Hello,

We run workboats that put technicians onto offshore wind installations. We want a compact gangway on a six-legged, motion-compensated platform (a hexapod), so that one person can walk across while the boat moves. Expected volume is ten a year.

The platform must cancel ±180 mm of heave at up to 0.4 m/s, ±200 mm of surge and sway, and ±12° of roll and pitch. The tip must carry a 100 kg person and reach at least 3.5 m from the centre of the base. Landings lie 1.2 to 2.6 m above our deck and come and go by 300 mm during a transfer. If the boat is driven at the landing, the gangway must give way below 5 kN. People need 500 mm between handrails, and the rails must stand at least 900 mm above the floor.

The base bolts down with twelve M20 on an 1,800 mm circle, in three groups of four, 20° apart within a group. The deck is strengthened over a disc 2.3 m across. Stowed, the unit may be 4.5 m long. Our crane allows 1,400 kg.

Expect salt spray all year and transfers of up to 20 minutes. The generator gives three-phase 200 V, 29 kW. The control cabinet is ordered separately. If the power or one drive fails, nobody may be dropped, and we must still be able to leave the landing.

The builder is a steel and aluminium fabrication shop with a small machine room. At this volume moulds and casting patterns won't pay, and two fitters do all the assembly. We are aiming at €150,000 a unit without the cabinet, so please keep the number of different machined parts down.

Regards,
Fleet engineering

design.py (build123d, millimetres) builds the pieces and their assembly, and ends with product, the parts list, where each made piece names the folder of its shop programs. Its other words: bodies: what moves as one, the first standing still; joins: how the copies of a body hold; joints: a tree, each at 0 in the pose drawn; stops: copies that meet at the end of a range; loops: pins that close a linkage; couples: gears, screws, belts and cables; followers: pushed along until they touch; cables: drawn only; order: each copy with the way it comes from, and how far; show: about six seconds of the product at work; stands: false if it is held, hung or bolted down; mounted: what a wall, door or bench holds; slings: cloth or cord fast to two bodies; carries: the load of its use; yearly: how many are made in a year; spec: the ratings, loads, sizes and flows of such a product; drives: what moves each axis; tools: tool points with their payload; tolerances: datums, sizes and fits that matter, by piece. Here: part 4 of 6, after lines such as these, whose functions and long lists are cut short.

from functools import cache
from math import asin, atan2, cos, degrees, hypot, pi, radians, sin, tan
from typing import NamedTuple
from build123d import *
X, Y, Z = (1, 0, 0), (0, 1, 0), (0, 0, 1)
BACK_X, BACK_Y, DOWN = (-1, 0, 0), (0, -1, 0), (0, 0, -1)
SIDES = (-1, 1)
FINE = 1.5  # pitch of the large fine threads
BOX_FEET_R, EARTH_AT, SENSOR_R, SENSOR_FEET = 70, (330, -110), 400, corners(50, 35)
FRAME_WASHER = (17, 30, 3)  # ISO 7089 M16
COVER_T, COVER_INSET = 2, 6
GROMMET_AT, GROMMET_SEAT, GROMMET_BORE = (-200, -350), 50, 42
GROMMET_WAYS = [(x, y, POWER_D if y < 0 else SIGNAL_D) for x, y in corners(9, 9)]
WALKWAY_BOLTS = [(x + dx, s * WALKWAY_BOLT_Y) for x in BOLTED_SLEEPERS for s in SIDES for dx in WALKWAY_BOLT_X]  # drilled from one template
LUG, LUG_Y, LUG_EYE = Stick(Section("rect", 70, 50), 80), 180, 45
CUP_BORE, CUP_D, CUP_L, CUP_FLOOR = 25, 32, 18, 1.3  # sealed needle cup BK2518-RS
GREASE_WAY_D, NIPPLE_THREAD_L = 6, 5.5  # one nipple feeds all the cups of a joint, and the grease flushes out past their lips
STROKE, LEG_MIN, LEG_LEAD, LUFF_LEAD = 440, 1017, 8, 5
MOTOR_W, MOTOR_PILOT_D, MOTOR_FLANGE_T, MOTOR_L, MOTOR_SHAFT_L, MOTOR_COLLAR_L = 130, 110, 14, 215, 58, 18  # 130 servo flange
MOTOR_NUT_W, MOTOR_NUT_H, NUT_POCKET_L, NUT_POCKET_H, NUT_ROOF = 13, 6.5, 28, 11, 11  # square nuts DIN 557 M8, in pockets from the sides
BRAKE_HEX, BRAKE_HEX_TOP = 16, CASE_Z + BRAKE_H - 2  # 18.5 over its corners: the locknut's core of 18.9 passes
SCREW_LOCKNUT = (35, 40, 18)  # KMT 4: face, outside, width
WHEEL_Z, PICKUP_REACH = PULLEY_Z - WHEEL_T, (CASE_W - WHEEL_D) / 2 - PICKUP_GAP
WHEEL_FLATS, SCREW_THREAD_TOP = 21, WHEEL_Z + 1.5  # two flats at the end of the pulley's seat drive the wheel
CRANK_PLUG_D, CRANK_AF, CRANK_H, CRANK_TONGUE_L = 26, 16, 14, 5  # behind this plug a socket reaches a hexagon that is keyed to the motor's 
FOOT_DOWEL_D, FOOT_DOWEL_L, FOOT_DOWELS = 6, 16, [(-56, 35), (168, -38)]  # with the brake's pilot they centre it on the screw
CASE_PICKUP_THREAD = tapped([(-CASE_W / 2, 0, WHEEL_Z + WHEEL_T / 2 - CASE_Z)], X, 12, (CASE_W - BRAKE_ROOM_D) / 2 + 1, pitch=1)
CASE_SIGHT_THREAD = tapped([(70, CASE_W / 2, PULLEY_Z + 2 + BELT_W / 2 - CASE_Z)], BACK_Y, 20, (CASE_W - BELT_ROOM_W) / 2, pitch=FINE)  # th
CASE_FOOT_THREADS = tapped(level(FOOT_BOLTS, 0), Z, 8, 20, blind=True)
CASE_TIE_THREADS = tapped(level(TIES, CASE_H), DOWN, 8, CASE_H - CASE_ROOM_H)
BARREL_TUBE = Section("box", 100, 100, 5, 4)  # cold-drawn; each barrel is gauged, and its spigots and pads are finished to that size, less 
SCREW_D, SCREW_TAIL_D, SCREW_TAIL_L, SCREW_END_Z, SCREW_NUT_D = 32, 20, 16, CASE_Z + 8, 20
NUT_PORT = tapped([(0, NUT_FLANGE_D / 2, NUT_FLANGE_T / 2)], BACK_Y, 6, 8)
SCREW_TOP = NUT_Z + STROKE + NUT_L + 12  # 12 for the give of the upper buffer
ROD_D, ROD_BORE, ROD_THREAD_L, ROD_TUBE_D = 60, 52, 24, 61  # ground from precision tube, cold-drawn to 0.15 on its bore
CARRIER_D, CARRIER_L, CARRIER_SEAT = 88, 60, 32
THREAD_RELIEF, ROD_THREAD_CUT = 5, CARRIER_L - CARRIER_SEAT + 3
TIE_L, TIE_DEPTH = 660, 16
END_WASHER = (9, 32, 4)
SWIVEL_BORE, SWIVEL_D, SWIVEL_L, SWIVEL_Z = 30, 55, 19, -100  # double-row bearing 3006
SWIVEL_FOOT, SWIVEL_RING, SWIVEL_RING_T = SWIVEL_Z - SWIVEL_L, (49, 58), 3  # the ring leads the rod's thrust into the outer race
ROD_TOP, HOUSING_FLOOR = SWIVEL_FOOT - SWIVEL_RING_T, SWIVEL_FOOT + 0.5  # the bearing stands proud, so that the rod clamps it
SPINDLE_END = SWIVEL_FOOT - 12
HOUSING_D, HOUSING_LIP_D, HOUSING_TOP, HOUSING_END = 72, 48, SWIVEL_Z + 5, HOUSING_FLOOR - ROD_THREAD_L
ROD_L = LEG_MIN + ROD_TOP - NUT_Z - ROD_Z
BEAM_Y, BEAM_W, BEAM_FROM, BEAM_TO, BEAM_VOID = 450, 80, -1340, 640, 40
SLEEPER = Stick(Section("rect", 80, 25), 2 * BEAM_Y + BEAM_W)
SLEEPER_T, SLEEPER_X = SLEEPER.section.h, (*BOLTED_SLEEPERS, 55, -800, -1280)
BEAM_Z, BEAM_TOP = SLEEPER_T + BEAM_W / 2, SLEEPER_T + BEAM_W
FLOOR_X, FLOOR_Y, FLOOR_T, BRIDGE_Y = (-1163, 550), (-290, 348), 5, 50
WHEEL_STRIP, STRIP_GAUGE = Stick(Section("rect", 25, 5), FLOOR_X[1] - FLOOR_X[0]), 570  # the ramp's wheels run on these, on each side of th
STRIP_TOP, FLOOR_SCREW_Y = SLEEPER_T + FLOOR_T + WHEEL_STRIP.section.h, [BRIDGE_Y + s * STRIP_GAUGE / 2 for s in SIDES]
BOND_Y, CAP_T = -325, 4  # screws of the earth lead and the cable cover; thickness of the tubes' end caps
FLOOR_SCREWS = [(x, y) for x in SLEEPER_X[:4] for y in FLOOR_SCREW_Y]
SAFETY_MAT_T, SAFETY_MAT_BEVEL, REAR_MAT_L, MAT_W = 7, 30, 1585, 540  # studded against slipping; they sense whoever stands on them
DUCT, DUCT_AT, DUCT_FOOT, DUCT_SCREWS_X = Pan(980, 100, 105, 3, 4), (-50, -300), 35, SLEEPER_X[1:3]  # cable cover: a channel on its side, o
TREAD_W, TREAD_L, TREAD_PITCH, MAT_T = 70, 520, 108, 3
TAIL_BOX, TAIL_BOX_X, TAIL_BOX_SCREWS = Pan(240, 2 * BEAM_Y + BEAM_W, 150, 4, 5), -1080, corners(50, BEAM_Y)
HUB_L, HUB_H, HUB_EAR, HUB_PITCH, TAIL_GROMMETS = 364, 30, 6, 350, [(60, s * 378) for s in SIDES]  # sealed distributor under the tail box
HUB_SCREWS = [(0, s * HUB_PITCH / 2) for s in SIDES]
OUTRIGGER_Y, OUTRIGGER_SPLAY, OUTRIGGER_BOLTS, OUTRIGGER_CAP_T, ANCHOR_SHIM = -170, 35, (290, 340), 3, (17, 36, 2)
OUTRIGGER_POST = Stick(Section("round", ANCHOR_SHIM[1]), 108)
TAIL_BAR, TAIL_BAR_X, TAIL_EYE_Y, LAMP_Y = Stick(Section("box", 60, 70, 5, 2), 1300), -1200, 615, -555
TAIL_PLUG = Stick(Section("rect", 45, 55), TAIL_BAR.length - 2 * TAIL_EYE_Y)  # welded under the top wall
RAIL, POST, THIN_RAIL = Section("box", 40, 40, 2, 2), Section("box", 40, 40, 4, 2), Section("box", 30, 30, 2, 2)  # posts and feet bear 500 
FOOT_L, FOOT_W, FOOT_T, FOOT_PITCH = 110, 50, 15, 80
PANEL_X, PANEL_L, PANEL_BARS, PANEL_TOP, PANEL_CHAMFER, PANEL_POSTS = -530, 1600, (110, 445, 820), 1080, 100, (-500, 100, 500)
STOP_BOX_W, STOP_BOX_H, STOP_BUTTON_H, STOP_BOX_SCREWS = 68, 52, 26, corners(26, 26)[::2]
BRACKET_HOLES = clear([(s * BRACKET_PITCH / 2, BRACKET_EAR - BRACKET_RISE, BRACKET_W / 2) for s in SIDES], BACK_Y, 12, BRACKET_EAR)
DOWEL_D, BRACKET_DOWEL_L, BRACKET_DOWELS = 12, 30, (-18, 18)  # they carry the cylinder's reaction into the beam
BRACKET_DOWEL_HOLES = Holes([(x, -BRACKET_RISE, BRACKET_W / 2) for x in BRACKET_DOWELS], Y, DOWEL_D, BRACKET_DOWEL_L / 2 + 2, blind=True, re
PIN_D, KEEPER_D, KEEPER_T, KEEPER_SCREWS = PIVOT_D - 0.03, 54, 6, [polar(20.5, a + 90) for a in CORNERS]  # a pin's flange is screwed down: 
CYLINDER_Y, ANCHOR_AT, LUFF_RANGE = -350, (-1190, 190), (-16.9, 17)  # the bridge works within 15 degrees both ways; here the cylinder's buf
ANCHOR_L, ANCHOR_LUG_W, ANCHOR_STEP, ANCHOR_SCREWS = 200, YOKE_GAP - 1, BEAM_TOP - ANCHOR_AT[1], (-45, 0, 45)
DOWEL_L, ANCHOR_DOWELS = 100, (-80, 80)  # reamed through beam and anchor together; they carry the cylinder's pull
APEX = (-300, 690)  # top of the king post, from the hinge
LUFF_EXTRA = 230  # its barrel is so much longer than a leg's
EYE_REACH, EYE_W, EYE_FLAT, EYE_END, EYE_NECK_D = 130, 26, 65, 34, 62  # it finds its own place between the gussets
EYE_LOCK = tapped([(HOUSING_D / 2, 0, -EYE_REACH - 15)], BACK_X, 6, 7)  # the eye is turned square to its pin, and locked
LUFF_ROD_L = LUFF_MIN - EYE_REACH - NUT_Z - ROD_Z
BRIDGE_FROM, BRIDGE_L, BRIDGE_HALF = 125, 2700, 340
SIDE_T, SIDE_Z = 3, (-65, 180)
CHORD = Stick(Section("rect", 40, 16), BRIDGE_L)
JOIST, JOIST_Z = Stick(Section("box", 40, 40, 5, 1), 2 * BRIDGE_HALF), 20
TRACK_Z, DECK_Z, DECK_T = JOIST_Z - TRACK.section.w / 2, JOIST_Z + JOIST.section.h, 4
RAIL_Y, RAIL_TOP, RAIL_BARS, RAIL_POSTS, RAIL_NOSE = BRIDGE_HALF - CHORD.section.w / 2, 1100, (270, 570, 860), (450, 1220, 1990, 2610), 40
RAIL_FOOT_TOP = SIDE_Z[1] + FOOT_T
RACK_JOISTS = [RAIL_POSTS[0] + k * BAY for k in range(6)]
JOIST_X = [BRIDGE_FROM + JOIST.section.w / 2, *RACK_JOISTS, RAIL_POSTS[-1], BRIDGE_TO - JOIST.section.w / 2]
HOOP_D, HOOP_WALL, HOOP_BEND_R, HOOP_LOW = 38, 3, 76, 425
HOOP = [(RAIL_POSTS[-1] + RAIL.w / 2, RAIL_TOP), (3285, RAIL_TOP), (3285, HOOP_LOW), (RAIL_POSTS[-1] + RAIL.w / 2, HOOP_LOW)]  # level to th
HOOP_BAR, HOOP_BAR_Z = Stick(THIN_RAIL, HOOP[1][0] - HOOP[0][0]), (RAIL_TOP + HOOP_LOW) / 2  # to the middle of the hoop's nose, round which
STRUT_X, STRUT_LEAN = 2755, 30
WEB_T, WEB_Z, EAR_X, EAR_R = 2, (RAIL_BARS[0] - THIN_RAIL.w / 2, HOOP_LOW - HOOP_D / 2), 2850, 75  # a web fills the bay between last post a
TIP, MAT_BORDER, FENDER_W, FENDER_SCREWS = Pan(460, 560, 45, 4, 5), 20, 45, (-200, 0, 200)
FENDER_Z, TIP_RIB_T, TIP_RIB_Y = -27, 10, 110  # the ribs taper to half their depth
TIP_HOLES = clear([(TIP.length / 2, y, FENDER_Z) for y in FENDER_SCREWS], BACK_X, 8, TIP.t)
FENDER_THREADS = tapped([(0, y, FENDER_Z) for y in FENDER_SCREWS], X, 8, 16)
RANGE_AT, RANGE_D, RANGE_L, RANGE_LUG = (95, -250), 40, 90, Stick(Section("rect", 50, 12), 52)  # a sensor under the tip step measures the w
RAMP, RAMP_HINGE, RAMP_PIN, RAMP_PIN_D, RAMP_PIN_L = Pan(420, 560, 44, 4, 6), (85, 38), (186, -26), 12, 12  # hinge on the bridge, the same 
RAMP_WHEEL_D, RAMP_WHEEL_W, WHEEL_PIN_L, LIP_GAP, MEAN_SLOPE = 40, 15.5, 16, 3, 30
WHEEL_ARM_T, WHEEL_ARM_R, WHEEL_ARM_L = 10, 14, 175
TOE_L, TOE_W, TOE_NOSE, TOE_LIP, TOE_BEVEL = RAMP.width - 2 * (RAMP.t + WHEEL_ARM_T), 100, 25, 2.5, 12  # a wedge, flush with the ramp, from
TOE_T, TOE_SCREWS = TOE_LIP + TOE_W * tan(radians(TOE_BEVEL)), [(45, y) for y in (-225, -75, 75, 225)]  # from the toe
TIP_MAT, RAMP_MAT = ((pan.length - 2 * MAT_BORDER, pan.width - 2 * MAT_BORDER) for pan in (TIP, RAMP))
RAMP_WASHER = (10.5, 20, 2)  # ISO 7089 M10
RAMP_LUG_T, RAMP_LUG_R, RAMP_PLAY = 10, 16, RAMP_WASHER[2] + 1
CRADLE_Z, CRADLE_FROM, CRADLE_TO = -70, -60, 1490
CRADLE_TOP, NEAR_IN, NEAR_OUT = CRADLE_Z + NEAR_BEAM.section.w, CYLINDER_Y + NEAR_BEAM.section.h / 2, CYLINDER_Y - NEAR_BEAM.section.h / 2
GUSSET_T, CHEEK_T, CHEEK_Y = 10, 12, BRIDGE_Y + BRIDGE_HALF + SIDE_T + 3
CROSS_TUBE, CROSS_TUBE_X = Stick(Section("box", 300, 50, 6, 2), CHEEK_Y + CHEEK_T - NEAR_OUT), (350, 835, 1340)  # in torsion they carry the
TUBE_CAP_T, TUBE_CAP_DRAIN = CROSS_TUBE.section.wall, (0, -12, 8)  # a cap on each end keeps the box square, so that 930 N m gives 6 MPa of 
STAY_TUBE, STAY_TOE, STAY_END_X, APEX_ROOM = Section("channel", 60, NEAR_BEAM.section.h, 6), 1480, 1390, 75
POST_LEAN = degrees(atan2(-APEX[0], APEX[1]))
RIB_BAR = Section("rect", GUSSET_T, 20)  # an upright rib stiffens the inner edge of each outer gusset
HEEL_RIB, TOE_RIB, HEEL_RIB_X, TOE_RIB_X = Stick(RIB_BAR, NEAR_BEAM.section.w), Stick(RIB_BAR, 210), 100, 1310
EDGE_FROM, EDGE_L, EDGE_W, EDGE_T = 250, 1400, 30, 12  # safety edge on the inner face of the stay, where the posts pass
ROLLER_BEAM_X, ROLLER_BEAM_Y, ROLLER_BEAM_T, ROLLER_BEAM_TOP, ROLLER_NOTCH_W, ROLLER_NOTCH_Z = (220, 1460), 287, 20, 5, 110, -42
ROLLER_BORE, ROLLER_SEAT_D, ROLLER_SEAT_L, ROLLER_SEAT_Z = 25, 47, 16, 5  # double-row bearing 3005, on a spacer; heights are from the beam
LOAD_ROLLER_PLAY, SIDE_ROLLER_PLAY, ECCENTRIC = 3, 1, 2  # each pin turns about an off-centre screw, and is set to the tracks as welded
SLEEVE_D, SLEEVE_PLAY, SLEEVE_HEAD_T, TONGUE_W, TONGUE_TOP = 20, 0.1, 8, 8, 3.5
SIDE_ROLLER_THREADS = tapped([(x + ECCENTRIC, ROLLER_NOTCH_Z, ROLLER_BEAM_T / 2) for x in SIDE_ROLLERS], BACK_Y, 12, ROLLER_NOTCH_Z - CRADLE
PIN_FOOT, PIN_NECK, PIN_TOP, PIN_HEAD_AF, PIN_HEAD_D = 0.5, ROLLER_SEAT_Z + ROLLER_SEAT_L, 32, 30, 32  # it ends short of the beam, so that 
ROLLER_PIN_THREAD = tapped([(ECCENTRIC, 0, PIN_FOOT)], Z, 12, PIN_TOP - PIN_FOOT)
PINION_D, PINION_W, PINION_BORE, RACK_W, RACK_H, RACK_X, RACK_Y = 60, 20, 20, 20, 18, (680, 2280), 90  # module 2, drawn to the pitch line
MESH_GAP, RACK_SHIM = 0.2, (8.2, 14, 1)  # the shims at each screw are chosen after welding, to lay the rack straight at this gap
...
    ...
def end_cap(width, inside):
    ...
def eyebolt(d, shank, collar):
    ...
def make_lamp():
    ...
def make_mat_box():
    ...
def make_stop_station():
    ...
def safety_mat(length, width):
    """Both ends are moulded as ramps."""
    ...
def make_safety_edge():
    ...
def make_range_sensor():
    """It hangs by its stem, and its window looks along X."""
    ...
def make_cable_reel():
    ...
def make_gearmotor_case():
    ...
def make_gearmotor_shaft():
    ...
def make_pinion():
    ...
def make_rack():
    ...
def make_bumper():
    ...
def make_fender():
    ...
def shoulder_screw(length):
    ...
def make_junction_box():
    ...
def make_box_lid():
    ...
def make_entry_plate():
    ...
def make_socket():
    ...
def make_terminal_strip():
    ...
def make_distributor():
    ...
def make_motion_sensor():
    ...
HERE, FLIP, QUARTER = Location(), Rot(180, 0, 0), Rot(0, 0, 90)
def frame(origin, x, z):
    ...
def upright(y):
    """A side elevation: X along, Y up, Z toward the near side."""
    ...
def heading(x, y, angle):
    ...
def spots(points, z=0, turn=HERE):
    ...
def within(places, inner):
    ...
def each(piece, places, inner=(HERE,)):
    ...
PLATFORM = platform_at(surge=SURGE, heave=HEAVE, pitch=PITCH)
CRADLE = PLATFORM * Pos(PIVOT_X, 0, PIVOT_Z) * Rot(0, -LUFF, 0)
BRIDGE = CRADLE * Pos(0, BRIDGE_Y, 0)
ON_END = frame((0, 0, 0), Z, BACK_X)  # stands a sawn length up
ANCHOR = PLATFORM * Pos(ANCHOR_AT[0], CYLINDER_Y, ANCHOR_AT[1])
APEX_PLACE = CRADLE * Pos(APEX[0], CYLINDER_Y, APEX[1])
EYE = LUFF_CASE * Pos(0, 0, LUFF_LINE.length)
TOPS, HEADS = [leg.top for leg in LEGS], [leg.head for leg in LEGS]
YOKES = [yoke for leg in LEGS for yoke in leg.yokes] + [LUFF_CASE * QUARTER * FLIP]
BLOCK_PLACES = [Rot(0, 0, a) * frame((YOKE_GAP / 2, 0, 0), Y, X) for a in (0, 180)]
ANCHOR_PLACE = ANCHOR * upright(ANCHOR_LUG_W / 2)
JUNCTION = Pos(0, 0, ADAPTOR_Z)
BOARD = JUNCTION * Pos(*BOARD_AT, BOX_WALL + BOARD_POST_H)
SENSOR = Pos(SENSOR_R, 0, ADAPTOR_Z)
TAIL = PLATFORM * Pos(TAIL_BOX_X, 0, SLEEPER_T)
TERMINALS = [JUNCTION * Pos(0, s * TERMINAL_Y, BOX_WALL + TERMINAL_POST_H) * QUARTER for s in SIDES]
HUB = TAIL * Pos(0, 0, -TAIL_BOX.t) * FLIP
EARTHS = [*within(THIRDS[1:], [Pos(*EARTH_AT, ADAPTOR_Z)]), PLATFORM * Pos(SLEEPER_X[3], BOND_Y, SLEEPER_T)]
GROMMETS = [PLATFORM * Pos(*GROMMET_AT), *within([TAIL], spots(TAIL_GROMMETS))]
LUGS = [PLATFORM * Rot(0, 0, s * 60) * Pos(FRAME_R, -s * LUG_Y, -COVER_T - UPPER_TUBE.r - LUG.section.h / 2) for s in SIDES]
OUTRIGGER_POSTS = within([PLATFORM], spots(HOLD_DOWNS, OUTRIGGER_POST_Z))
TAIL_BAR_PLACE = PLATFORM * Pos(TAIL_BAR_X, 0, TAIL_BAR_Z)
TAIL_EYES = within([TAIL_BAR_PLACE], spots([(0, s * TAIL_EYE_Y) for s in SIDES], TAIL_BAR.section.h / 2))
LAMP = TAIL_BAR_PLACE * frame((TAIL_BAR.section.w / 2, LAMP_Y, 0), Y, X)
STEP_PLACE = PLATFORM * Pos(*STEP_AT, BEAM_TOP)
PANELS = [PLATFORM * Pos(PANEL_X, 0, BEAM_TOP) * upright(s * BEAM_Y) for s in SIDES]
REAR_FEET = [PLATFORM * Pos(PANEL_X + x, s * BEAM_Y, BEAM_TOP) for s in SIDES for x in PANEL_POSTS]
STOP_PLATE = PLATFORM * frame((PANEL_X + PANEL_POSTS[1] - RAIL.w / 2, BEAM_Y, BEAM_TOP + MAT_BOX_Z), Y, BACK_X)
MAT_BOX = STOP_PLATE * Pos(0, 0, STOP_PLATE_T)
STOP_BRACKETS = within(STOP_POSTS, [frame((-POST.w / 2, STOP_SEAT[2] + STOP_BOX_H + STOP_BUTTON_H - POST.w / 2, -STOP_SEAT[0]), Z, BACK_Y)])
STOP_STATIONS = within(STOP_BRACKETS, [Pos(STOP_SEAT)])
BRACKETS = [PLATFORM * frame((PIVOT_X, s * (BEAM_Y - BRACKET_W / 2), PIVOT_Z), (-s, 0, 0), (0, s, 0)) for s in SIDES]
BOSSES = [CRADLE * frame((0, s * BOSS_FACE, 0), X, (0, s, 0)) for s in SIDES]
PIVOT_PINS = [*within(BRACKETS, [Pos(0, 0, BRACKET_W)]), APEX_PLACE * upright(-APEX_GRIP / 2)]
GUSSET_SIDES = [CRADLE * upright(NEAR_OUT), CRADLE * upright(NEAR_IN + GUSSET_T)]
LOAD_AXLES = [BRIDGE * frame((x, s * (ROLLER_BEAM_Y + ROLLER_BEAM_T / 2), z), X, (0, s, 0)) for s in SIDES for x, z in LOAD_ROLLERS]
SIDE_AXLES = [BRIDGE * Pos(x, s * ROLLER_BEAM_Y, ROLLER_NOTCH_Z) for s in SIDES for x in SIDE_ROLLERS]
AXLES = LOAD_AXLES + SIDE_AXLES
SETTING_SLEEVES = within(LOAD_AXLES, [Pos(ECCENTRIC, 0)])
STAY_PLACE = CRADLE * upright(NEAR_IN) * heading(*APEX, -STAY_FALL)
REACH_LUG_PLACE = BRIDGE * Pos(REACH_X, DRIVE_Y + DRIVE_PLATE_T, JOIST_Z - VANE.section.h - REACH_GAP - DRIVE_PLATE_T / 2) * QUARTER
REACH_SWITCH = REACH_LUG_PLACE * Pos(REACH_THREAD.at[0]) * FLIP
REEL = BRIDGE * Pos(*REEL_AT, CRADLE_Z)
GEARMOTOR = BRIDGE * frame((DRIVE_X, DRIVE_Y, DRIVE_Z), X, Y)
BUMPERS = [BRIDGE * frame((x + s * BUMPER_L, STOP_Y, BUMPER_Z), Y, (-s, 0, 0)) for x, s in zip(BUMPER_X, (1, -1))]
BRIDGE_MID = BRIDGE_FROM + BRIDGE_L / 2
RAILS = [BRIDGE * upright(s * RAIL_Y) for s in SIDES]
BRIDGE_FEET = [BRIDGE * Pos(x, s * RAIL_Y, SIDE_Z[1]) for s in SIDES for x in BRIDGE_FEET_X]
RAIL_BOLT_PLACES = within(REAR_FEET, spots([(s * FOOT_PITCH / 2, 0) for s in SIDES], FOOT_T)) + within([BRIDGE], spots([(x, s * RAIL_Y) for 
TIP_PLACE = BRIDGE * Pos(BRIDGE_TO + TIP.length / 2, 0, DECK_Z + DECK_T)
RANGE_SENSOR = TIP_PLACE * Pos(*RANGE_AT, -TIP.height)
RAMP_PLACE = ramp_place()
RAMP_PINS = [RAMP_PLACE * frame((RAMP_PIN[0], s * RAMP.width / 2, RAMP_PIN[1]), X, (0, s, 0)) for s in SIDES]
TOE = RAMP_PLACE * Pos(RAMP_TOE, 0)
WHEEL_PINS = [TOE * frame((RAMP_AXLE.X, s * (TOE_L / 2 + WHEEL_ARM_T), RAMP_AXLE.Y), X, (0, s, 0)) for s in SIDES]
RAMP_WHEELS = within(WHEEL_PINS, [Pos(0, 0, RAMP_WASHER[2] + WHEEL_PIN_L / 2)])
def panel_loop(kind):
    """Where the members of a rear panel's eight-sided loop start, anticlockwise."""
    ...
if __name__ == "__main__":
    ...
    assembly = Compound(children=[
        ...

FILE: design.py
        *each(make_cuff_band(), TOPS, [Pos(0, 0, HOUSING_END + 8)]),  # Cuff band
        # rear section
        *each(make_rear_beam(), [PLATFORM], spots([(0, s * BEAM_Y) for s in SIDES], BEAM_Z)),  # Rear beam
        *each(end_cap(BEAM_W, BEAM_VOID), [PLATFORM], [frame((x, s * BEAM_Y, BEAM_Z), Y, out) for x, out in ((BEAM_FROM, BACK_X), (BEAM_TO, X)) for s in SIDES]),  # Beam cap
        *each(make_sleeper(), [PLATFORM], spots([(x, -SLEEPER.length / 2) for x in SLEEPER_X], SLEEPER_T / 2, QUARTER)),  # Sleeper
        *each(sunk_screw(12, 45), [PLATFORM], spots([(x, s * BEAM_Y) for x in SLEEPER_X for s in SIDES], 0, FLIP)),  # Sleeper screw
        *each(hex_bolt(16, 45), [PLATFORM], spots(WALKWAY_BOLTS, SLEEPER_T)),  # Walkway bolt
        PLATFORM * Pos(0, 0, SLEEPER_T) * make_rear_floor(),  # Rear floor-1
        *each(make_wheel_strip(), [PLATFORM], spots([(FLOOR_X[0], y) for y in FLOOR_SCREW_Y], STRIP_TOP - WHEEL_STRIP.section.h / 2)),  # Wheel strip
        *each(sunk_screw(6, 25), [PLATFORM], spots(FLOOR_SCREWS, STRIP_TOP)),  # Floor screw
        PLATFORM * Pos(FLOOR_X[0] + REAR_MAT_L / 2, BRIDGE_Y, SLEEPER_T + FLOOR_T) * safety_mat(REAR_MAT_L, MAT_W),  # Rear mat-1
        PLATFORM * frame((*DUCT_AT, SLEEPER_T + DUCT.width / 2), X, Y) * make_cable_cover(),  # Cable cover-1
        *each(cap_screw(6, 16), [PLATFORM], spots([(x, BOND_Y) for x in DUCT_SCREWS_X], SLEEPER_T + DUCT.t)),  # Cover screw
        STEP_PLACE * make_step(),  # Step-1
        *each(make_tread(), [STEP_PLACE], spots([(k * TREAD_PITCH, 0) for k in (-1, 0, 1)])),  # Tread
        TAIL * make_tail_box(),  # Tail box-1
        *each(cap_screw(10, 20), [TAIL], spots(TAIL_BOX_SCREWS, -TAIL_BOX.t, FLIP)),  # Tail box screw
        TAIL_BAR_PLACE * Pos(0, -TAIL_BAR.length / 2) * QUARTER * make_tail_bar(),  # Tail bar-1
        *each(eyebolt(20, 30, 40), TAIL_EYES + within(LUGS, [Pos(LUG_EYE, 0, LUG.section.h / 2)])),  # Eyebolt
        *each(make_tail_plug(), TAIL_EYES, [Pos(0, -TAIL_PLUG.length / 2, -TAIL_BAR.section.wall - TAIL_PLUG.section.h / 2) * QUARTER]),  # Tail plug
        LAMP * make_lamp(),  # Lamp-1
        *each(make_panel_rail(), PANELS, panel_loop("rail")),  # Panel rail
        *each(make_panel_end(), PANELS, panel_loop("end")),  # Panel end
        *each(make_panel_corner(), PANELS, panel_loop("corner")),  # Panel corner
        *each(make_panel_stub(), PANELS, panel_loop("stub")),  # Panel stub
        *each(make_panel_post(), PANELS, [heading(x, FOOT_T, 90) for x in PANEL_POSTS]),  # Panel post
        *each(make_panel_long_bar(), PANELS, spots([(PANEL_POSTS[0] + RAIL.w / 2, y) for y in PANEL_BARS])),  # Panel long bar
        *each(make_panel_short_bar(), PANELS, spots([(PANEL_POSTS[1] + RAIL.w / 2, y) for y in PANEL_BARS])),  # Panel short bar
        *each(make_rail_foot(), REAR_FEET + BRIDGE_FEET),  # Rail foot
        *each(hex_bolt(10, 35), RAIL_BOLT_PLACES),  # Rail bolt
        STOP_PLATE * make_stop_plate(),  # Stop plate-1
        MAT_BOX * make_mat_box(),  # Mat box-1
        *each(make_stop_bracket(), STOP_BRACKETS),  # Stop bracket
        *each(make_stop_station(), STOP_STATIONS),  # Stop button
        *each(cap_screw(4, 60), [MAT_BOX, *STOP_STATIONS], spots(STOP_BOX_SCREWS, STOP_BOX_H)),  # Stop button screw
        # luffing hinge
        *each(make_pivot_bracket(), BRACKETS),  # Pivot bracket
        *each(cap_screw(12, 45), BRACKETS, [frame(p, X, Y) for p in BRACKET_HOLES.at]),  # Bracket screw
        *each(dowel(DOWEL_D, BRACKET_DOWEL_L), BRACKETS, [frame(p, X, Y) * Pos(0, 0, -BRACKET_DOWEL_L / 2) for p in BRACKET_DOWEL_HOLES.at]),  # Bracket dowel
        *each(make_pivot_pin(), PIVOT_PINS),  # Pivot pin
        *each(cap_screw(5, 16), PIVOT_PINS, spots(KEEPER_SCREWS, KEEPER_T)),  # Keeper screw
        *each(make_pivot_bush(), BOSSES),  # Pivot bush
        APEX_PLACE * upright(0) * make_eye_ball(),  # Eye inner ring-1
        EYE * upright(0) * make_eye_race(),  # Eye outer ring-1
        ANCHOR_PLACE * make_cylinder_anchor(),  # Cylinder anchor-1
        ANCHOR * upright(0) * make_anchor_pin(),  # Anchor pin-1
        *each(v_ring(CUP_BORE), YOKES[-1:], BLOCK_PLACES),  # Anchor seal
        *each(washer(*ANCHOR_SHIM), OUTRIGGER_POSTS, [Pos(0, 0, OUTRIGGER_POST.length)]),  # Anchor shim
        *each(washer(*FRAME_WASHER), OUTRIGGER_POSTS, [FLIP]),  # Anchor washer
        *each(hex_bolt(16, 140), OUTRIGGER_POSTS, [Pos(0, 0, -FRAME_WASHER[2]) * FLIP]),  # Anchor bolt
        *each(cap_screw(12, 40), [PLATFORM * upright(BEAM_VOID / 2 - BEAM_Y)], spots([(ANCHOR_AT[0] + x, BEAM_Z) for x in ANCHOR_SCREWS])),  # Anchor screw
        *each(dowel(DOWEL_D, DOWEL_L), [PLATFORM * upright(-BEAM_Y - BEAM_W / 2)], spots([(ANCHOR_AT[0] + x, BEAM_Z) for x in ANCHOR_DOWELS], -DOWEL_L)),  # Anchor dowel
        EYE * make_rod_eye(),  # Rod eye-1
        EYE * frame(EYE_LOCK.at[0], Y, X) * stud(6, 6),  # Eye screw-1
        # cradle
        CRADLE * upright(NEAR_IN) * Pos(CRADLE_FROM, (CRADLE_Z + CRADLE_TOP) / 2) * make_near_beam(),  # Near beam-1
        CRADLE * upright(CHEEK_Y + CHEEK_T) * make_far_cheek(),  # Far cheek-1
        *each(make_cross_tube(), [CRADLE], spots([(x, NEAR_OUT) for x in CROSS_TUBE_X], CRADLE_Z - CROSS_TUBE.section.h / 2, QUARTER)),  # Cross tube
        *each(make_tube_cap(), within([CRADLE], spots([(x, NEAR_OUT) for x in CROSS_TUBE_X], CRADLE_Z - CROSS_TUBE.section.h / 2)), [upright(0), upright(CROSS_TUBE.length + TUBE_CAP_T)]),  # Tube cap
        CRADLE * upright(NEAR_IN) * heading(*APEX, POST_LEAN - 90) * Pos(APEX_ROOM, 0) * make_king_post(),  # King post-1
        STAY_PLACE * Pos(APEX_ROOM, 0) * make_stay(),  # Stay-1
        STAY_PLACE * Pos(EDGE_FROM, 0) * make_safety_edge(),  # Safety edge-1
        GUSSET_SIDES[0] * make_heel_gusset(),  # Heel gusset-1
        GUSSET_SIDES[1] * make_heel_doubler(),  # Heel doubler-1
        *each(make_toe_gusset(), GUSSET_SIDES),  # Toe gusset
        GUSSET_SIDES[0] * Pos(0, 0, GUSSET_T + RIB_BAR.h / 2) * heading(HEEL_RIB_X, CRADLE_Z, 90) * make_heel_rib(),  # Heel rib-1
        GUSSET_SIDES[0] * Pos(0, 0, GUSSET_T + RIB_BAR.h / 2) * heading(TOE_RIB_X, CRADLE_Z, 90) * make_toe_rib(),  # Toe rib-1
        *each(make_apex_gusset(), GUSSET_SIDES, [Pos(*APEX)]),  # Apex gusset
        BOSSES[0] * make_near_boss(),  # Near boss-1
        BOSSES[1] * make_far_boss(),  # Far boss-1
        *each(make_roller_beam(), [BRIDGE * upright(s * ROLLER_BEAM_Y + ROLLER_BEAM_T / 2) for s in SIDES]),  # Roller beam
        *each(make_load_roller(), LOAD_AXLES),  # Load roller
        *each(make_side_roller(), SIDE_AXLES),  # Side roller
        *each(bearing_rings(ROLLER_BORE, ROLLER_SEAT_D, ROLLER_SEAT_L)[0], AXLES, [Pos(0, 0, ROLLER_SEAT_Z)]),  # Roller inner ring
        *each(bearing_rings(ROLLER_BORE, ROLLER_SEAT_D, ROLLER_SEAT_L)[1], AXLES, [Pos(0, 0, ROLLER_SEAT_Z)]),  # Roller outer ring
        *each(make_roller_spacer(), AXLES),  # Roller spacer
        *each(make_roller_pin(), LOAD_AXLES),  # Roller pin
        *each(make_setting_sleeve(), SETTING_SLEEVES),  # Setting sleeve
        *each(hex_bolt(12, 55), SETTING_SLEEVES, [Pos(0, 0, -ROLLER_BEAM_T - SLEEVE_HEAD_T) * FLIP]),  # Roller screw
        *each(make_side_roller_pin(), SIDE_AXLES),  # Side roller pin
        *each(cap_screw(12, 55), SIDE_AXLES, [Pos(ECCENTRIC, 0, PIN_TOP)]),  # Side roller screw
        REEL * make_cable_reel(),  # Cable reel-1
        *each(cap_screw(6, 12), [REEL], spots(REEL_SCREWS, REEL_FOOT_T)),  # Reel screw
        BRIDGE * upright(DRIVE_Y + DRIVE_PLATE_T) * Pos(DRIVE_X, DRIVE_Z) * make_drive_plate(),  # Drive plate-1
        *each(make_bumper_post(), BUMPERS, [Pos(-STOP_Y, 0, -BUMPER_POST.section.h / 2)]),  # Bumper post
        *each(make_bumper(), BUMPERS),  # Bumper
        *each(proximity_switch(DRIVE_PLATE_T), [GEARMOTOR], spots([(x, 0) for x in DRIVE_SWITCH_X], DRIVE_PLATE_T)),  # Slide switch

        REACH_LUG_PLACE * make_reach_lug(),  # Reach lug-1
        REACH_SWITCH * proximity_switch(DRIVE_PLATE_T),  # Reach switch-1
        GEARMOTOR * make_gearmotor_case(),  # Gearmotor case-1
        GEARMOTOR * make_gearmotor_shaft(),  # Gearmotor shaft-1
        *each(cap_screw(6, 20), [GEARMOTOR], spots(GEARBOX_BOLTS, DRIVE_PLATE_T)),  # Gearmotor screw
        GEARMOTOR * Pos(0, 0, PINION_SEAT) * make_pinion(),  # Pinion-1
        GEARMOTOR * Pos(0, 0, PINION_SEAT + PINION_W) * washer(*END_WASHER),  # End washer-1
        GEARMOTOR * Pos(0, 0, PINION_SEAT + PINION_W + END_WASHER[2]) * cap_screw(8, 20),  # End screw-1
        # bridge
        *each(make_side_plate(), [BRIDGE * upright(y) for y in (-BRIDGE_HALF, BRIDGE_HALF + SIDE_T)], [Pos(BRIDGE_MID, sum(SIDE_Z) / 2)]),  # Side plate
        *each(make_chord(), [BRIDGE], spots([(BRIDGE_FROM, s * RAIL_Y) for s in SIDES], SIDE_Z[1] - CHORD.section.h / 2)),  # Chord
        *each(make_track(), [BRIDGE * frame((BRIDGE_FROM, s * BRIDGE_HALF, TRACK_Z), X, (0, -s, 0)) for s in SIDES]),  # Track
        *each(make_joist(), [BRIDGE], spots([(x, -BRIDGE_HALF) for x in JOIST_X], JOIST_Z + JOIST.section.h / 2, QUARTER)),  # Joist
        BRIDGE * Pos(BRIDGE_MID, 0, DECK_Z) * make_bridge_floor(),  # Bridge floor-1
        BRIDGE * Pos(BRIDGE_MID, 0, DECK_Z + DECK_T) * safety_mat(BRIDGE_L, MAT_W),  # Bridge mat-1
        *each(make_rack_bearer(), [BRIDGE], spots([(x + JOIST.section.w / 2, RACK_Y) for x in RACK_JOISTS[:-1]], JOIST_Z + JOIST.section.h / 2)),  # Rack bearer
        *each(washer(*RACK_SHIM), [BRIDGE], spots([(x, RACK_Y) for x in RACK_SCREWS_X], RACK_Z)),  # Rack shim
        BRIDGE * Pos(0, RACK_Y, RACK_Z) * make_rack(),  # Rack-1
        BRIDGE * Pos(VANE_X, VANE_Y, JOIST_Z - VANE.section.h / 2) * make_reach_vane(),  # Reach vane-1
        *each(make_stop_block(), [BRIDGE * frame((x, STOP_Y, JOIST_Z), DOWN, X) for x in STOP_JOISTS]),  # Stop block
        *each(cap_screw(8, 16), [BRIDGE], spots(JOIST_SCREWS, JOIST_Z + JOIST.section.wall)),  # Joist screw
        TIP_PLACE * make_tip_step(),  # Tip step-1
        *each(make_tip_rib(), [TIP_PLACE * Pos(0, 0, -(TIP.height + TIP.t) / 2)], [upright(s * TIP_RIB_Y + TIP_RIB_T / 2) for s in SIDES]),  # Tip rib
        TIP_PLACE * safety_mat(*TIP_MAT),  # Tip mat-1
        RANGE_SENSOR * Pos(0, -RANGE_LUG.length / 2, RANGE_LUG.section.h / 2) * QUARTER * make_range_lug(),  # Range lug-1
        RANGE_SENSOR * make_range_sensor(),  # Range sensor-1
        TIP_PLACE * Pos(TIP.length / 2, 0) * make_fender(),  # Fender-1
        *each(cap_screw(8, 16), [TIP_PLACE], [frame((x - TIP.t, y, z), Y, BACK_X) for x, y, z in TIP_HOLES.at]),  # Fender screw
        *each(make_bridge_rail(), RAILS, [Pos(RAIL_POSTS[0] - RAIL_NOSE, RAIL_TOP)]),  # Bridge rail
        *each(make_bridge_post(), RAILS, [heading(x, RAIL_FOOT_TOP, 90) for x in RAIL_POSTS]),  # Bridge post
        *each(make_post_stub(), [BRIDGE], spots([(x, s * RAIL_Y) for s in SIDES for x in RAIL_POSTS], DECK_Z + DECK_T, ON_END)),  # Post stub
        *each(end_cap(RAIL.w, RAIL.w - 2 * RAIL.wall), RAILS, [frame((RAIL_POSTS[0] - RAIL_NOSE, RAIL_TOP, 0), Y, BACK_X)]),  # Rail cap
        *each(make_bridge_long_bar(), RAILS, spots([(x + RAIL.w / 2, y) for x in RAIL_POSTS[:2] for y in RAIL_BARS])),  # Bridge long bar
        *each(make_bridge_short_bar(), RAILS, spots([(RAIL_POSTS[2] + RAIL.w / 2, y) for y in RAIL_BARS])),  # Bridge short bar
        *each(make_hoop_bar(), RAILS, [Pos(HOOP[0][0], HOOP_BAR_Z)]),  # Hoop bar
        *each(make_hoop(), RAILS, [Pos(*HOOP[0])]),  # Hoop
        *each(make_strut(), RAILS, [heading(STRUT_X, RAIL_FOOT_TOP, 90 - STRUT_LEAN)]),  # Strut
        *each(make_strut_web(), RAILS, [Pos(STRUT_X, WEB_Z[0], -WEB_T / 2)]),  # Strut web
        *each(make_hoop_ear(), RAILS, [Pos(EAR_X, HOOP_LOW + HOOP_D / 2, -WEB_T / 2)]),  # Hoop ear
        *each(make_ramp_lug(), [BRIDGE * upright(s * (RAMP.width / 2 + RAMP_PLAY + RAMP_LUG_T / 2) + RAMP_LUG_T / 2) for s in SIDES], [Pos(*RAMP_HINGE)]),  # Ramp lug
        RAMP_PLACE * make_ramp(),  # Ramp-1
        RAMP_PLACE * safety_mat(*RAMP_MAT),  # Ramp mat-1
        TOE * make_toe_bar(),  # Toe bar-1
        *each(sunk_screw(4, 12), [TOE], spots(TOE_SCREWS)),  # Toe screw
        *each(make_wheel_arm(), [TOE * upright(s * (TOE_L + WHEEL_ARM_T) / 2 + WHEEL_ARM_T / 2) for s in SIDES]),  # Wheel arm
        *each(make_ramp_wheel(), RAMP_WHEELS, [Pos(0, 0, -RAMP_WHEEL_W / 2)]),  # Ramp wheel
        *each(washer(*RAMP_WASHER), RAMP_PINS + WHEEL_PINS),  # Ramp washer
        *each(shoulder_screw(WHEEL_PIN_L), WHEEL_PINS, [Pos(0, 0, RAMP_WASHER[2])]),  # Wheel pin
        *each(shoulder_screw(RAMP_PIN_L), RAMP_PINS, [Pos(0, 0, RAMP_WASHER[2])]),  # Ramp pin
        *each(hex_nut(10), RAMP_PINS, [Pos(0, 0, -RAMP.t) * FLIP]),  # Ramp nut
        # electrics
        JUNCTION * make_junction_box(),  # Junction box-1
        JUNCTION * FLIP * breather(BOX_WALL),  # Box drain-1
        *each(washer(*BOX_SEAL), [JUNCTION], spots(BOX_FEET, BOX_WALL)),  # Box seal
        *each(cap_screw(6, 12), [JUNCTION], spots(BOX_FEET, BOX_WALL + BOX_SEAL[2])),  # Box screw
        JUNCTION * Pos(0, 0, BOX_H) * make_box_lid(),  # Box lid-1
        *each(cap_screw(6, 25), [JUNCTION], spots(BOX_SCREWS, BOX_H + BOX_LID_H)),  # Lid screw
        *each(make_entry_plate(), [JUNCTION], ENTRY_PLACES),  # Entry plate
        *each(make_socket(), [JUNCTION], SIGNAL_SOCKETS),  # Socket
        *each(make_socket(), [JUNCTION], POWER_SOCKETS),  # Power socket
        *each(cap_screw(4, 12), [JUNCTION], within(ENTRY_PLACES, spots(ENTRY_SCREWS, ENTRY_T)) + within(SOCKET_PLACES, spots(SOCKET_SCREWS, ENTRY_T))),  # Entry screw
        *each(make_terminal_strip(), TERMINALS),  # Terminal strip
        *each(cap_screw(5, 10), TERMINALS, spots([(0, s * TERMINAL_PITCH / 2) for s in SIDES], 4)),  # Terminal screw
        HUB * make_distributor(),  # Distributor-1
        *each(cap_screw(4, 12), [HUB], spots(HUB_SCREWS, HUB_EAR)),  # Distributor screw
        *each(washer(*EARTH_LUG), EARTHS),  # Earth lug
        *each(hex_bolt(6, 10), EARTHS, [Pos(0, 0, EARTH_LUG[2])]),  # Earth screw
        BOARD * make_brake_board(),  # Brake board-1
        *each(cap_screw(3, 8), [BOARD], spots(BOARD_SCREWS, BOARD_T)),  # Board screw
        GROMMETS[0] * grommet(COVER_T, GROMMET_WAYS),  # Cover grommet-1
        *each(grommet(TAIL_BOX.t, [(0, 0, GROMMET_BORE)]), GROMMETS[1:]),  # Tail grommet
        SENSOR * make_motion_sensor(),  # Motion sensor-1
        *each(cap_screw(6, 16), [SENSOR], spots(SENSOR_FEET, SENSOR_FLANGE)),  # Sensor screw
    ])


# ================================================================ pieces

ORANGE, GREY, WHITE, BLACK, BRIGHT = "#b5532a paint", "#33363b paint", "white paint", "#1c1d20 paint", "anodised aluminium"
BLACK_ANODISED = "black anodised"
STEEL, ALLOY, STAINLESS = "mild steel S235", "alloy steel 42CrMo4", "stainless steel 316"
PLATE_ALU, TUBE_ALU, SHEET_ALU = "aluminium 6061-T6", "aluminium 6063-T6", "aluminium 5052-H32"
SAFETY_MAT = "safety mat {} x {}, four-wire 24 V, studded non-slip face, IP67"


def made(material, finish, *names):
    return {name: {"folder": name.lower().replace(" ", "_"), "material": material, "finish": finish} for name in names}


def bought(title, material, finish, flexible=False, **grams):
    return {name.replace("_", " "): {"bought": title, "material": material, "finish": finish, "grams": g, "flexible": flexible} for name, g in grams.items()}


def standard(title, *names):
    return {name: {"bought": title, "material": STAINLESS, "finish": "stainless steel"} for name in names}  # A4-80


def thread(male, d, pitch, start, end):
    return {"male": male, "d": d, "pitch": pitch, "from": (0, 0, start), "to": (0, 0, end)}


def threads_of(*patterns):
    return [{"male": False, "d": h.d, "pitch": h.pitch, "from": p, "to": Vector(p) + Vector(h.along) * h.depth} for h in patterns for p in h.at]


def screw_ends():
    return [thread(True, SCREW_NUT_D, 1, BRAKE_HEX_TOP, SCREW_THREAD_TOP), thread(False, 8, 1.25, SCREW_TOP + SCREW_TAIL_L, SCREW_TOP - 2)]


def rod_ends(length):
    return [thread(True, ROD_D, FINE, 0, ROD_THREAD_CUT), thread(True, ROD_D, FINE, length, length - ROD_THREAD_CUT)]


PIECES = {
    **made(STEEL, ORANGE, "Adaptor plate", "Skirt", "Ring wall", "Rib", "Frame seat", "Deck stool", "Frame stool", "Skirt rib"),
    **made(STEEL, GREY, "Lower short side", "Lower long side", "Bolt sleeve", "Upper short side", "Upper long side", "Frame cover", "Bolting pad", "Pad gusset", "Lifting lug", "Corner plate",
           "Outrigger", "Outrigger post", "Outrigger cap"),
    **made("case-hardening steel 16MnCr5", "zinc steel", "Cross", "Anchor pin"),
    **made(STEEL, "zinc steel", "Pulse wheel"),
    **made(ALLOY, "blackened steel", "Joint block", "Rod head", "Swivel housing", "Nut carrier", "Crank hub"),
    **made(PLATE_ALU, BLACK_ANODISED, "Pedestal", "Leg foot", "Belt case", "Thrust cap", "Front cap", "Cylinder anchor"),
    **made(TUBE_ALU, BLACK_ANODISED, "Barrel", "Luff barrel"),
    **made(TUBE_ALU, "aluminium", "Stop tube"),
    **made(STAINLESS, "chrome", "Rod", "Luff rod"),
    **made(STAINLESS, "stainless steel", "Rod eye", "Pivot pin", "Roller pin", "Side roller pin", "Roller spacer", "Swivel ring", "Setting sleeve", "Wheel strip", "Rating plate"),
    **made("phosphor bronze", "bronze", "Rod bush"),
    **made("acetal (POM)", "white plastic", "Cross ring", "Guide pad", "Tail bush", "Load roller", "Side roller", "Ramp wheel"),
    **made("rubber NBR", "black rubber", "Lower buffer", "Upper buffer"),
    **made("rubber EPDM", "black rubber", "Tread"),
    **made("foam", "white plastic", "Gaiter collar", "Neck collar"),
    **made("fabric", "#f0efe9 plastic", "Boot", "Motor cover left", "Motor cover right", "Gaiter left", "Gaiter right"),
    **made(TUBE_ALU, BRIGHT, "Rear beam"),
    **made(PLATE_ALU, BRIGHT, "Pivot bracket"),
    **made(SHEET_ALU, GREY, "Rear floor"),
    **made(SHEET_ALU, WHITE, "Step", "Cable cover", "Tail box", "Side plate", "Bridge floor", "Tip step", "Ramp", "Strut web", "Hoop ear"),
    **made(TUBE_ALU, WHITE, "Tail bar", "Panel rail", "Panel end", "Panel corner", "Panel stub", "Panel long bar", "Panel short bar", "Bridge rail", "Bridge long bar", "Bridge short bar", "Hoop", "Hoop bar", "Strut"),
    **made(PLATE_ALU, WHITE, "Panel post", "Near beam", "Cross tube", "King post", "Stay", "Track", "Joist", "Rack bearer", "Bridge post", "Post stub", "Stop bracket"),
    **made(PLATE_ALU, WHITE, "Sleeper", "Rail foot", "Stop plate", "Far cheek", "Heel gusset", "Toe gusset", "Apex gusset", "Near boss", "Far boss", "Roller beam", "Drive plate", "Bumper post", "Chord",
           "Stop block", "Ramp lug", "Tip rib", "Tail plug", "Tube cap", "Heel doubler", "Heel rib", "Toe rib", "Reach lug", "Reach vane", "Range lug", "Toe bar", "Wheel arm"),
    **made("FR4", "green plastic", "Brake board"),
    # Every thread but those of the earth screws goes in with threadlocker, which also seals it; the joints of the cylinders' cases take flange sealant.
    **standard("ISO4017 M20x40", "Deck bolt"), **standard("ISO4017 M16x160", "Frame bolt"), **standard("ISO4017 M16x45", "Walkway bolt"), **standard("ISO4017 M10x35", "Rail bolt"),
    **standard("ISO4017 M6x10", "Earth screw"), **standard("ISO4017 M6x20", "Jack screw"), **standard("ISO7089 M16", "Frame washer", "Anchor washer"), **standard("ISO7089 M10", "Ramp washer"),
    **standard("ISO4017 M16x140", "Anchor bolt"), **standard("ISO4017 M12x55", "Roller screw"),
    **standard(f"ISO2338 {DOWEL_D}x{DOWEL_L}", "Anchor dowel"), **standard(f"ISO2338 {DOWEL_D}x{BRACKET_DOWEL_L}", "Bracket dowel"), **standard(f"ISO2338 {FOOT_DOWEL_D}x{FOOT_DOWEL_L}", "Foot dowel"),
    **standard("ISO4762 M12x55", "Side roller screw"), **standard("ISO4762 M5x16", "Keeper screw"), **standard("ISO4762 M8x35", "Motor screw"),
    **standard("ISO4762 M12x35", "Pedestal screw"), **standard("ISO4762 M12x40", "Anchor screw"), **standard("ISO4762 M12x45", "Bracket screw"), **standard("ISO4762 M12x30", "Block screw"),
    **standard("ISO4762 M10x20", "Tail box screw"), **standard("ISO4762 M8x40", "Foot screw"), **standard("ISO4762 M8x30", "Carrier screw", "Crank screw"),
    **standard("ISO4762 M8x20", "End screw", "Tail screw"), **standard("ISO4762 M8x16", "Joist screw", "Fender screw"), **standard("ISO4762 M6x25", "Lid screw"),
    **standard("ISO4762 M6x20", "Gearmotor screw"), **standard("ISO4762 M6x16", "Sensor screw", "Cover screw"), **standard("ISO4762 M6x12", "Box screw", "Reel screw"),
    **standard("ISO4762 M5x45", "Brake screw"), **standard("ISO4762 M4x12", "Entry screw", "Distributor screw"), **standard("ISO4762 M5x10", "Terminal screw"), **standard("ISO4762 M4x60", "Stop button screw"),
    **standard("ISO4762 M3x8", "Board screw"), **standard("ISO10642 M12x45", "Sleeper screw"), **standard("ISO10642 M6x25", "Floor screw"), **standard("ISO10642 M4x12", "Toe screw"),
    **standard("ISO4026 M6x6", "Eye screw"), **standard("ISO4032 M10", "Ramp nut"), **standard("ISO4032 M8", "Tie nut"), "Gland": {"bought": "GLAND M12"},
    **standard(f"ROD M8x{TIE_L}", "Tie rod"), **standard(f"ROD M8x{TIE_L + LUFF_EXTRA}", "Luff tie rod"),
    **bought("drawn-cup needle bearing BK2518-RS, closed end, sealed and greased", "steel", "steel", Needle_cup=34),
    **bought("AC servo motor 200 V 4 kW 3000 rpm 12.6 N m, 130 flange, with holding brake, thermistor and absolute encoder", "steel", BLACK, Servo_case=11500, Servo_rotor=3800),
    **bought("spring-applied brake 24 V 20 W 20 N m", "steel", "zinc steel", Brake_body=1500, Brake_disc=200),
    **bought("timing pulley 28-8M-30, bore 24 with keyway", "steel", "blackened steel", Pulley=900),
    **bought("toothed belt 480-8M-30", "rubber", "black rubber", Belt=80),
    **bought("shaft end washer 9 x 32 x 4", "steel", "zinc steel", End_washer=23, Tail_washer=23),
    **bought("parallel key DIN 6885 A 8 x 7 x 28", "steel", "steel", Key=11),
    **bought("precision locknut KMT 4, M20 x 1, with three locking pins, 90 kN", "steel", "steel", Screw_locknut=120),
    **bought("shaft nut KM6, M30 x 1.5", "steel", "steel", Swivel_locknut=43),
    **bought("ball screw support bearing pair 25TAC62, 25 x 62 x 30, sealed", "steel", "steel", Thrust_inner_ring=230, Thrust_outer_ring=270),
    **bought("double-row ball bearing 3006-2RS, 30 x 55 x 19", "steel", "steel", Swivel_inner_ring=75, Swivel_outer_ring=85),
    **bought("double-row ball bearing 3005-2RS, 25 x 47 x 16, stainless", "stainless steel", "stainless steel", Roller_inner_ring=50, Roller_outer_ring=60),
    **bought("spherical plain bearing GE 30, 30 x 47 x 22, stainless, PTFE-lined, sealed", "stainless steel", "stainless steel", Eye_inner_ring=80, Eye_outer_ring=70),
    **bought("self-lubricating flanged bush 30 x 34 x 26, fibre-filled polymer for sea water, 75 MPa", "PPS-GF40", "#55585c plastic", Pivot_bush=10),
    **bought("Hall gear-tooth sensor M12 x 1, 24 V, two channels, IP67, with lead and plug", "stainless steel", "stainless steel", Pulse_sensor=35),
    **bought("screw plug DIN 908 M20 x 1.5, with seal", "stainless steel", "stainless steel", Sight_plug=35),
    **bought("screw plug DIN 908 M26 x 1.5, with seal", "stainless steel", "stainless steel", Crank_plug=80),
    **bought("blanking plug M12 x 1.5, short thread, with O-ring", "stainless steel", "stainless steel", Grease_plug=8),
    **bought("flush grease nipple DIN 3405 A M6", "stainless steel", "stainless steel", Nut_nipple=2),
    **bought("grease nipple DIN 71412 C M6, 90 degrees", "stainless steel", "stainless steel", Joint_nipple=9),
    **bought("V-ring seal VA-30", "rubber NBR", "black rubber", Cross_seal=2),
    **bought("V-ring seal VA-25", "rubber NBR", "black rubber", Anchor_seal=2),
    **bought("pack of shim washers 17 x 36, 2 thick", "stainless steel", "stainless steel", Anchor_shim=12),
    **bought("square nut DIN 557 M8", STAINLESS, "stainless steel", Motor_nut=6),
    **bought("pack of shim washers DIN 988 8 x 14, 1 thick", "stainless steel", "stainless steel", Rack_shim=0.8),
    **bought(f"ball screw 32 x {LEG_LEAD} with flanged nut and safety nut, ends machined", "steel", "steel", Leg_screw=3650, Leg_nut=1250),
    **bought(f"ball screw 32 x {LUFF_LEAD} with flanged nut and safety nut, ends machined", "steel", "steel", Luff_screw=3950, Luff_nut=1250),
    **bought("inductive proximity switch M12 x 1, 24 V, 4 mm, with plug", "brass", "chrome", Limit_switch=25, Level_switch=25),
    **bought("inductive proximity switch M12 x 1, 24 V, 6 mm on steel and aluminium alike, with plug", "stainless steel", "stainless steel", Slide_switch=30, Reach_switch=30),
    **bought("sintered breather plug M12 x 1.5", "stainless steel", "stainless steel", Breather=12),
    **bought("breather drain M12 x 1.5, IP66", "stainless steel", "stainless steel", Box_drain=12),
    **bought("rod wiper 60 x 68 x 5 / 7, for a groove ISO 6195 A", "rubber NBR", "black rubber", Wiper=6),
    **bought("nylon band clamp with ratchet lock, 12 x 850", "PA6", "#f0efe9 plastic", flexible=True, Hem_band=11),
    **bought("nylon band clamp with ratchet lock, 12 x 650", "PA6", "#f0efe9 plastic", flexible=True, Cuff_band=8),
    **bought("eyebolt DIN 580 M20", "steel", "zinc steel", Eyebolt=450),
    **bought("eyebolt DIN 580 M8", STAINLESS, "stainless steel", Cylinder_eyebolt=60),
    **bought("shoulder screw ISO 7379 12 x 12 M10", "steel", "blackened steel", Ramp_pin=35),
    **bought("shoulder screw ISO 7379 12 x 16 M10", STAINLESS, "stainless steel", Wheel_pin=40),
    **bought("LED beacon 24 V 3 W amber, M20 stem", "PC", "#e8921a plastic", Lamp=180),
    **bought("emergency stop station, two break contacts 24 V 6 A", "PC", "#e6c21a plastic", Stop_button=170),
    **bought("terminal box 68 x 68 x 52, IP66, with two glands", "PC", "#e6c21a plastic", Mat_box=110),
    **bought(SAFETY_MAT.format(REAR_MAT_L, MAT_W), "rubber NBR", "#33363b plastic", Rear_mat=7350),
    **bought(SAFETY_MAT.format(BRIDGE_L, MAT_W), "rubber NBR", "#e4e4e0 plastic", Bridge_mat=12600),
    **bought(SAFETY_MAT.format(*TIP_MAT), "rubber NBR", "black rubber", Tip_mat=1850),
    **bought(SAFETY_MAT.format(*RAMP_MAT), "rubber NBR", "black rubber", Ramp_mat=1650),
    **bought(f"self-adhesive safety edge {EDGE_W} x {EDGE_T}, {EDGE_L} long, 24 V with end resistor, IP67", "rubber EPDM", "black rubber", Safety_edge=320),
    **bought("laser range sensor 24 V 2 W, 0.1 to 5 m, M20 stem, IP67", "aluminium", BLACK_ANODISED, Range_sensor=220),
    **bought("spring cable reel with slip rings and absolute length encoder, 2.5 m of 12 x 0.25 mm2, 24 V 2 A, IP66", "PA6", "black plastic", Cable_reel=750),
    **bought("servo gearmotor 200 V 750 W 3000 rpm 2.4 N m, planetary 30:1, with brake, absolute encoder and slip clutch set to 75 N m at the shaft", "steel", BLACK, Gearmotor_case=5900, Gearmotor_shaft=300),
    **bought("rack set module 2, rack 1600 long and pinion of 30 teeth, hardened and zinc-nickel plated", "steel", "zinc steel", Rack=4480, Pinion=390),
    **bought("rubber buffer 40 x 40 with M8 stud", "rubber NR", "black rubber", Bumper=75),
    **bought("D fender 48 x 45, 560 long, with M8 inserts", "rubber EPDM", "black rubber", Fender=1300),
    **bought("gripping grommet 50 x 2 for four cables", "rubber EPDM", "black rubber", Cover_grommet=16),
    **bought("ribbed end cap 80 x 80", "PA6", "black plastic", Beam_cap=35),
    **bought("ribbed tube plug 40 x 40 x 2", "HDPE", "white plastic", Rail_cap=9),
    **bought("bonded seal M6, 6.7 x 11 x 1", "stainless steel", "stainless steel", Box_seal=0.4),
    **bought("cable lug 16 mm2 M6", "copper", "zinc steel", Earth_lug=3),
    **bought("potted distributor, fourteen M12 sockets and one M27 of 28 poles, 24 V 4 A, IP67", "PA6", "black plastic", Distributor=340),
    **bought("grommet 50 x 42 x 4", "rubber EPDM", "black rubber", Tail_grommet=9),
    **bought("die-cast enclosure 360 x 360 x 170, IP66, supplied machined", "aluminium", GREY, Junction_box=4000),
    **bought("lid with gasket for enclosure 360 x 360", "aluminium", GREY, Box_lid=2200),
    **bought("split cable entry plate, fourteen gripping grommets of 4 to 14 for one cable each, IP66", "PA6", "black plastic", Entry_plate=90),
    **bought("heavy-duty panel socket size 24B, keyed, with screened data modules and 24 V 16 A modules, IP66", "aluminium", "#8a8d91 paint", Socket=300),
    **bought("heavy-duty panel socket size 24B, keyed, twelve crimp contacts 1000 V 70 A and earth, IP66", "aluminium", "#8a8d91 paint", Power_socket=380),
    **bought("terminal strip on a rail for the 24 V circuits, forty double-deck and earth blocks 24 A", "PA6", "#9a9c9f plastic", Terminal_strip=520),
    **bought("inertial motion sensor 24 V 6 W", "aluminium", "#2f4f7f paint", Motion_sensor=900),
}
THREADS = {
    "Rod": rod_ends(ROD_L), "Luff rod": rod_ends(LUFF_ROD_L), "Leg screw": screw_ends(), "Luff screw": screw_ends(),
    "Nut carrier": [thread(False, ROD_D, FINE, CARRIER_L, CARRIER_SEAT + THREAD_RELIEF)],
    "Swivel housing": [thread(False, ROD_D, FINE, HOUSING_END, HOUSING_FLOOR - THREAD_RELIEF)],
    "Rod eye": [thread(False, ROD_D, FINE, -EYE_REACH - ROD_THREAD_L, -EYE_REACH - THREAD_RELIEF), *threads_of(EYE_LOCK)],
    "Rod head": [thread(True, SWIVEL_BORE, FINE, SPINDLE_END, SWIVEL_FOOT)],
    "Roller pin": threads_of(ROLLER_PIN_THREAD), "Roller beam": threads_of(SIDE_ROLLER_THREADS),
    "Belt case": threads_of(CASE_FOOT_THREADS, CASE_TIE_THREADS, CASE_PICKUP_THREAD, CASE_SIGHT_THREAD),
    "Pulse sensor": [thread(True, 12, 1, 0, -PICKUP_REACH)], "Sight plug": [thread(True, 20, FINE, 0, -10)], "Motor nut": [thread(False, 8, 1.25, 0, MOTOR_NUT_H)],
    "Cylinder eyebolt": [thread(True, 8, 1.25, 0, -13)],
    "Servo rotor": [thread(False, 8, 1.25, -MOTOR_SHAFT_L, 19 - MOTOR_SHAFT_L)], "Gearmotor shaft": [thread(False, 8, 1.25, PINION_SEAT + PINION_W - 1, PINION_SEAT)],
    "Screw locknut": [thread(False, SCREW_NUT_D, 1, 0, -SCREW_LOCKNUT[2])], "Swivel locknut": [thread(False, SWIVEL_BORE, FINE, 0, -7)],
    **dict.fromkeys(("Limit switch", "Level switch"), [thread(True, 12, 1, 0, 0.5 - BARREL_TUBE.wall)]), **dict.fromkeys(("Slide switch", "Reach switch"), [thread(True, 12, 1, 0, 0.5 - DRIVE_PLATE_T)]),
    **dict.fromkeys(("Breather", "Grease plug"), [thread(True, 12, FINE, 0, 0.5 - BARREL_TUBE.wall)]), "Box drain": [thread(True, 12, FINE, 0, -BOX_WALL)],
    **dict.fromkeys(("Nut nipple", "Joint nipple"), [thread(True, 6, 1, 0, -NIPPLE_THREAD_L)]), **dict.fromkeys(("Leg nut", "Luff nut"), threads_of(NUT_PORT)),
    **dict.fromkeys(("Ramp pin", "Wheel pin"), [thread(True, 10, 1.5, 0, -16)]),
    "Crank plug": [thread(True, CRANK_PLUG_D, FINE, 0, -16)], "Range sensor": [thread(True, 20, FINE, 0, RANGE_LUG.section.h)],
    "Eyebolt": [thread(True, 20, 2.5, 0, -30)], "Lamp": [thread(True, 20, FINE, 0, -12)], "Bumper": [thread(True, 8, 1.25, 0, -20)],
    "Gearmotor case": threads_of(GEARBOX_THREADS), "Rack": threads_of(RACK_THREADS), "Fender": threads_of(FENDER_THREADS), "Junction box": threads_of(*BOX_THREADS),
}


# ================================================================ bodies and joins


def one(piece, k=0):
    return f"{piece}-{k + 1}"


def share(piece, count, k=0):
    """The k-th set of so many copies."""
    return [one(piece, n) for n in range(k * count, (k + 1) * count)]


def sets(k=0, **counts):
    return [copy for piece, count in counts.items() for copy in share(piece.replace("_", " "), count, k)]


def ones(k, *pieces):
    return [one(piece, k) for piece in pieces]


def own(k, leg_piece, luff_piece):
    """A piece in which the luffing cylinder differs from the legs."""
    return one(leg_piece, k) if k < 6 else one(luff_piece)


def yoke_copies(n):
    return sets(n, Joint_block=2, Needle_cup=2, Block_screw=4)


def cross_copies(n):
    return sets(n, Cross=1, Cross_ring=4, Cross_seal=4, Joint_nipple=1)


def foot_yoke(k):
    return 4 * k + (k < 6)


def tie_rods(k):
    return share("Tie rod", 4, k) if k < 6 else share("Luff tie rod", 4)

def cylinder_bodies(k):
    name = CYLINDERS[k]
    barrel = [*ones(k, "Belt case", "Leg foot", "Gland", "Brake body", "Servo case", "Belt", "Thrust outer ring", "Thrust cap", "Lower buffer", "Upper buffer", "Front cap", "Rod bush", "Wiper", "Breather"),
              *ones(k, "Jack screw", "Sight plug", "Crank plug", "Grease plug", "Pulse sensor"), *sets(k, Foot_dowel=2, Motor_nut=4),
              own(k, "Barrel", "Luff barrel"), *tie_rods(k), *yoke_copies(foot_yoke(k)), *sets(k, Foot_screw=6, Brake_screw=3, Motor_screw=4, Limit_switch=2, Tie_nut=4)]
    ram = [own(k, "Leg nut", "Luff nut"), one("Nut carrier", k), own(k, "Rod", "Luff rod"), *sets(k, Carrier_screw=6, Guide_pad=4, Nut_nipple=1)]
    bodies = {f"{name} screw": [own(k, "Leg screw", "Luff screw"), one("Pulley", 2 * k), *ones(k, "Brake disc", "Key", "Pulse wheel", "Screw locknut", "Thrust inner ring", "Tail bush", "Tail washer", "Tail screw")],
              f"{name} rotor": [one("Pulley", 2 * k + 1), *ones(k, "Servo rotor", "Crank hub", "Crank screw")]}
    if k == 6:
        return {f"{name} barrel": barrel + ["Cylinder eyebolt-1", "Level switch-1"], f"{name} rod": ram + ["Stop tube-1", "Rod eye-1", "Eye screw-1", "Eye outer ring-1"], **bodies}
    return {f"{name} lower cross": cross_copies(2 * k), f"{name} barrel": barrel + ones(k, "Motor cover left", "Motor cover right", "Hem band", "Neck collar"),
            f"{name} rod": ram + ones(k, "Swivel housing", "Swivel outer ring", "Swivel ring", "Gaiter collar", "Gaiter left", "Gaiter right", "Cuff band"),
            f"{name} head": ones(k, "Rod head", "Swivel inner ring", "Swivel locknut") + yoke_copies(4 * k + 2), f"{name} upper cross": cross_copies(2 * k + 1), **bodies}


def panel_copies(k):
    return sets(k, Panel_rail=1, Panel_end=2, Panel_corner=4, Panel_stub=2, Panel_post=3, Panel_long_bar=3, Panel_short_bar=3, Rail_foot=3)


def bridge_feet(k):
    return [one("Rail foot", len(REAR_FEET) + 5 * k + n) for n in range(5)]


def railing_copies(k):
    return sets(k, Bridge_rail=1, Bridge_post=4, Bridge_long_bar=6, Bridge_short_bar=3, Hoop=1, Hoop_bar=1, Strut=1, Strut_web=1, Hoop_ear=1) + bridge_feet(k)


CYLINDERS = [f"leg {k + 1}" for k in range(6)] + ["luff"]
RAIL_BOLTS = share("Rail bolt", 2 * len(REAR_FEET + BRIDGE_FEET))
REAR_RAIL_BOLTS, BRIDGE_RAIL_BOLTS = RAIL_BOLTS[:2 * len(REAR_FEET)], RAIL_BOLTS[2 * len(REAR_FEET):]
BEARERS, RACK_SHIMS = share("Rack bearer", len(RACK_JOISTS) - 1), share("Rack shim", len(RACK_SCREWS_X))
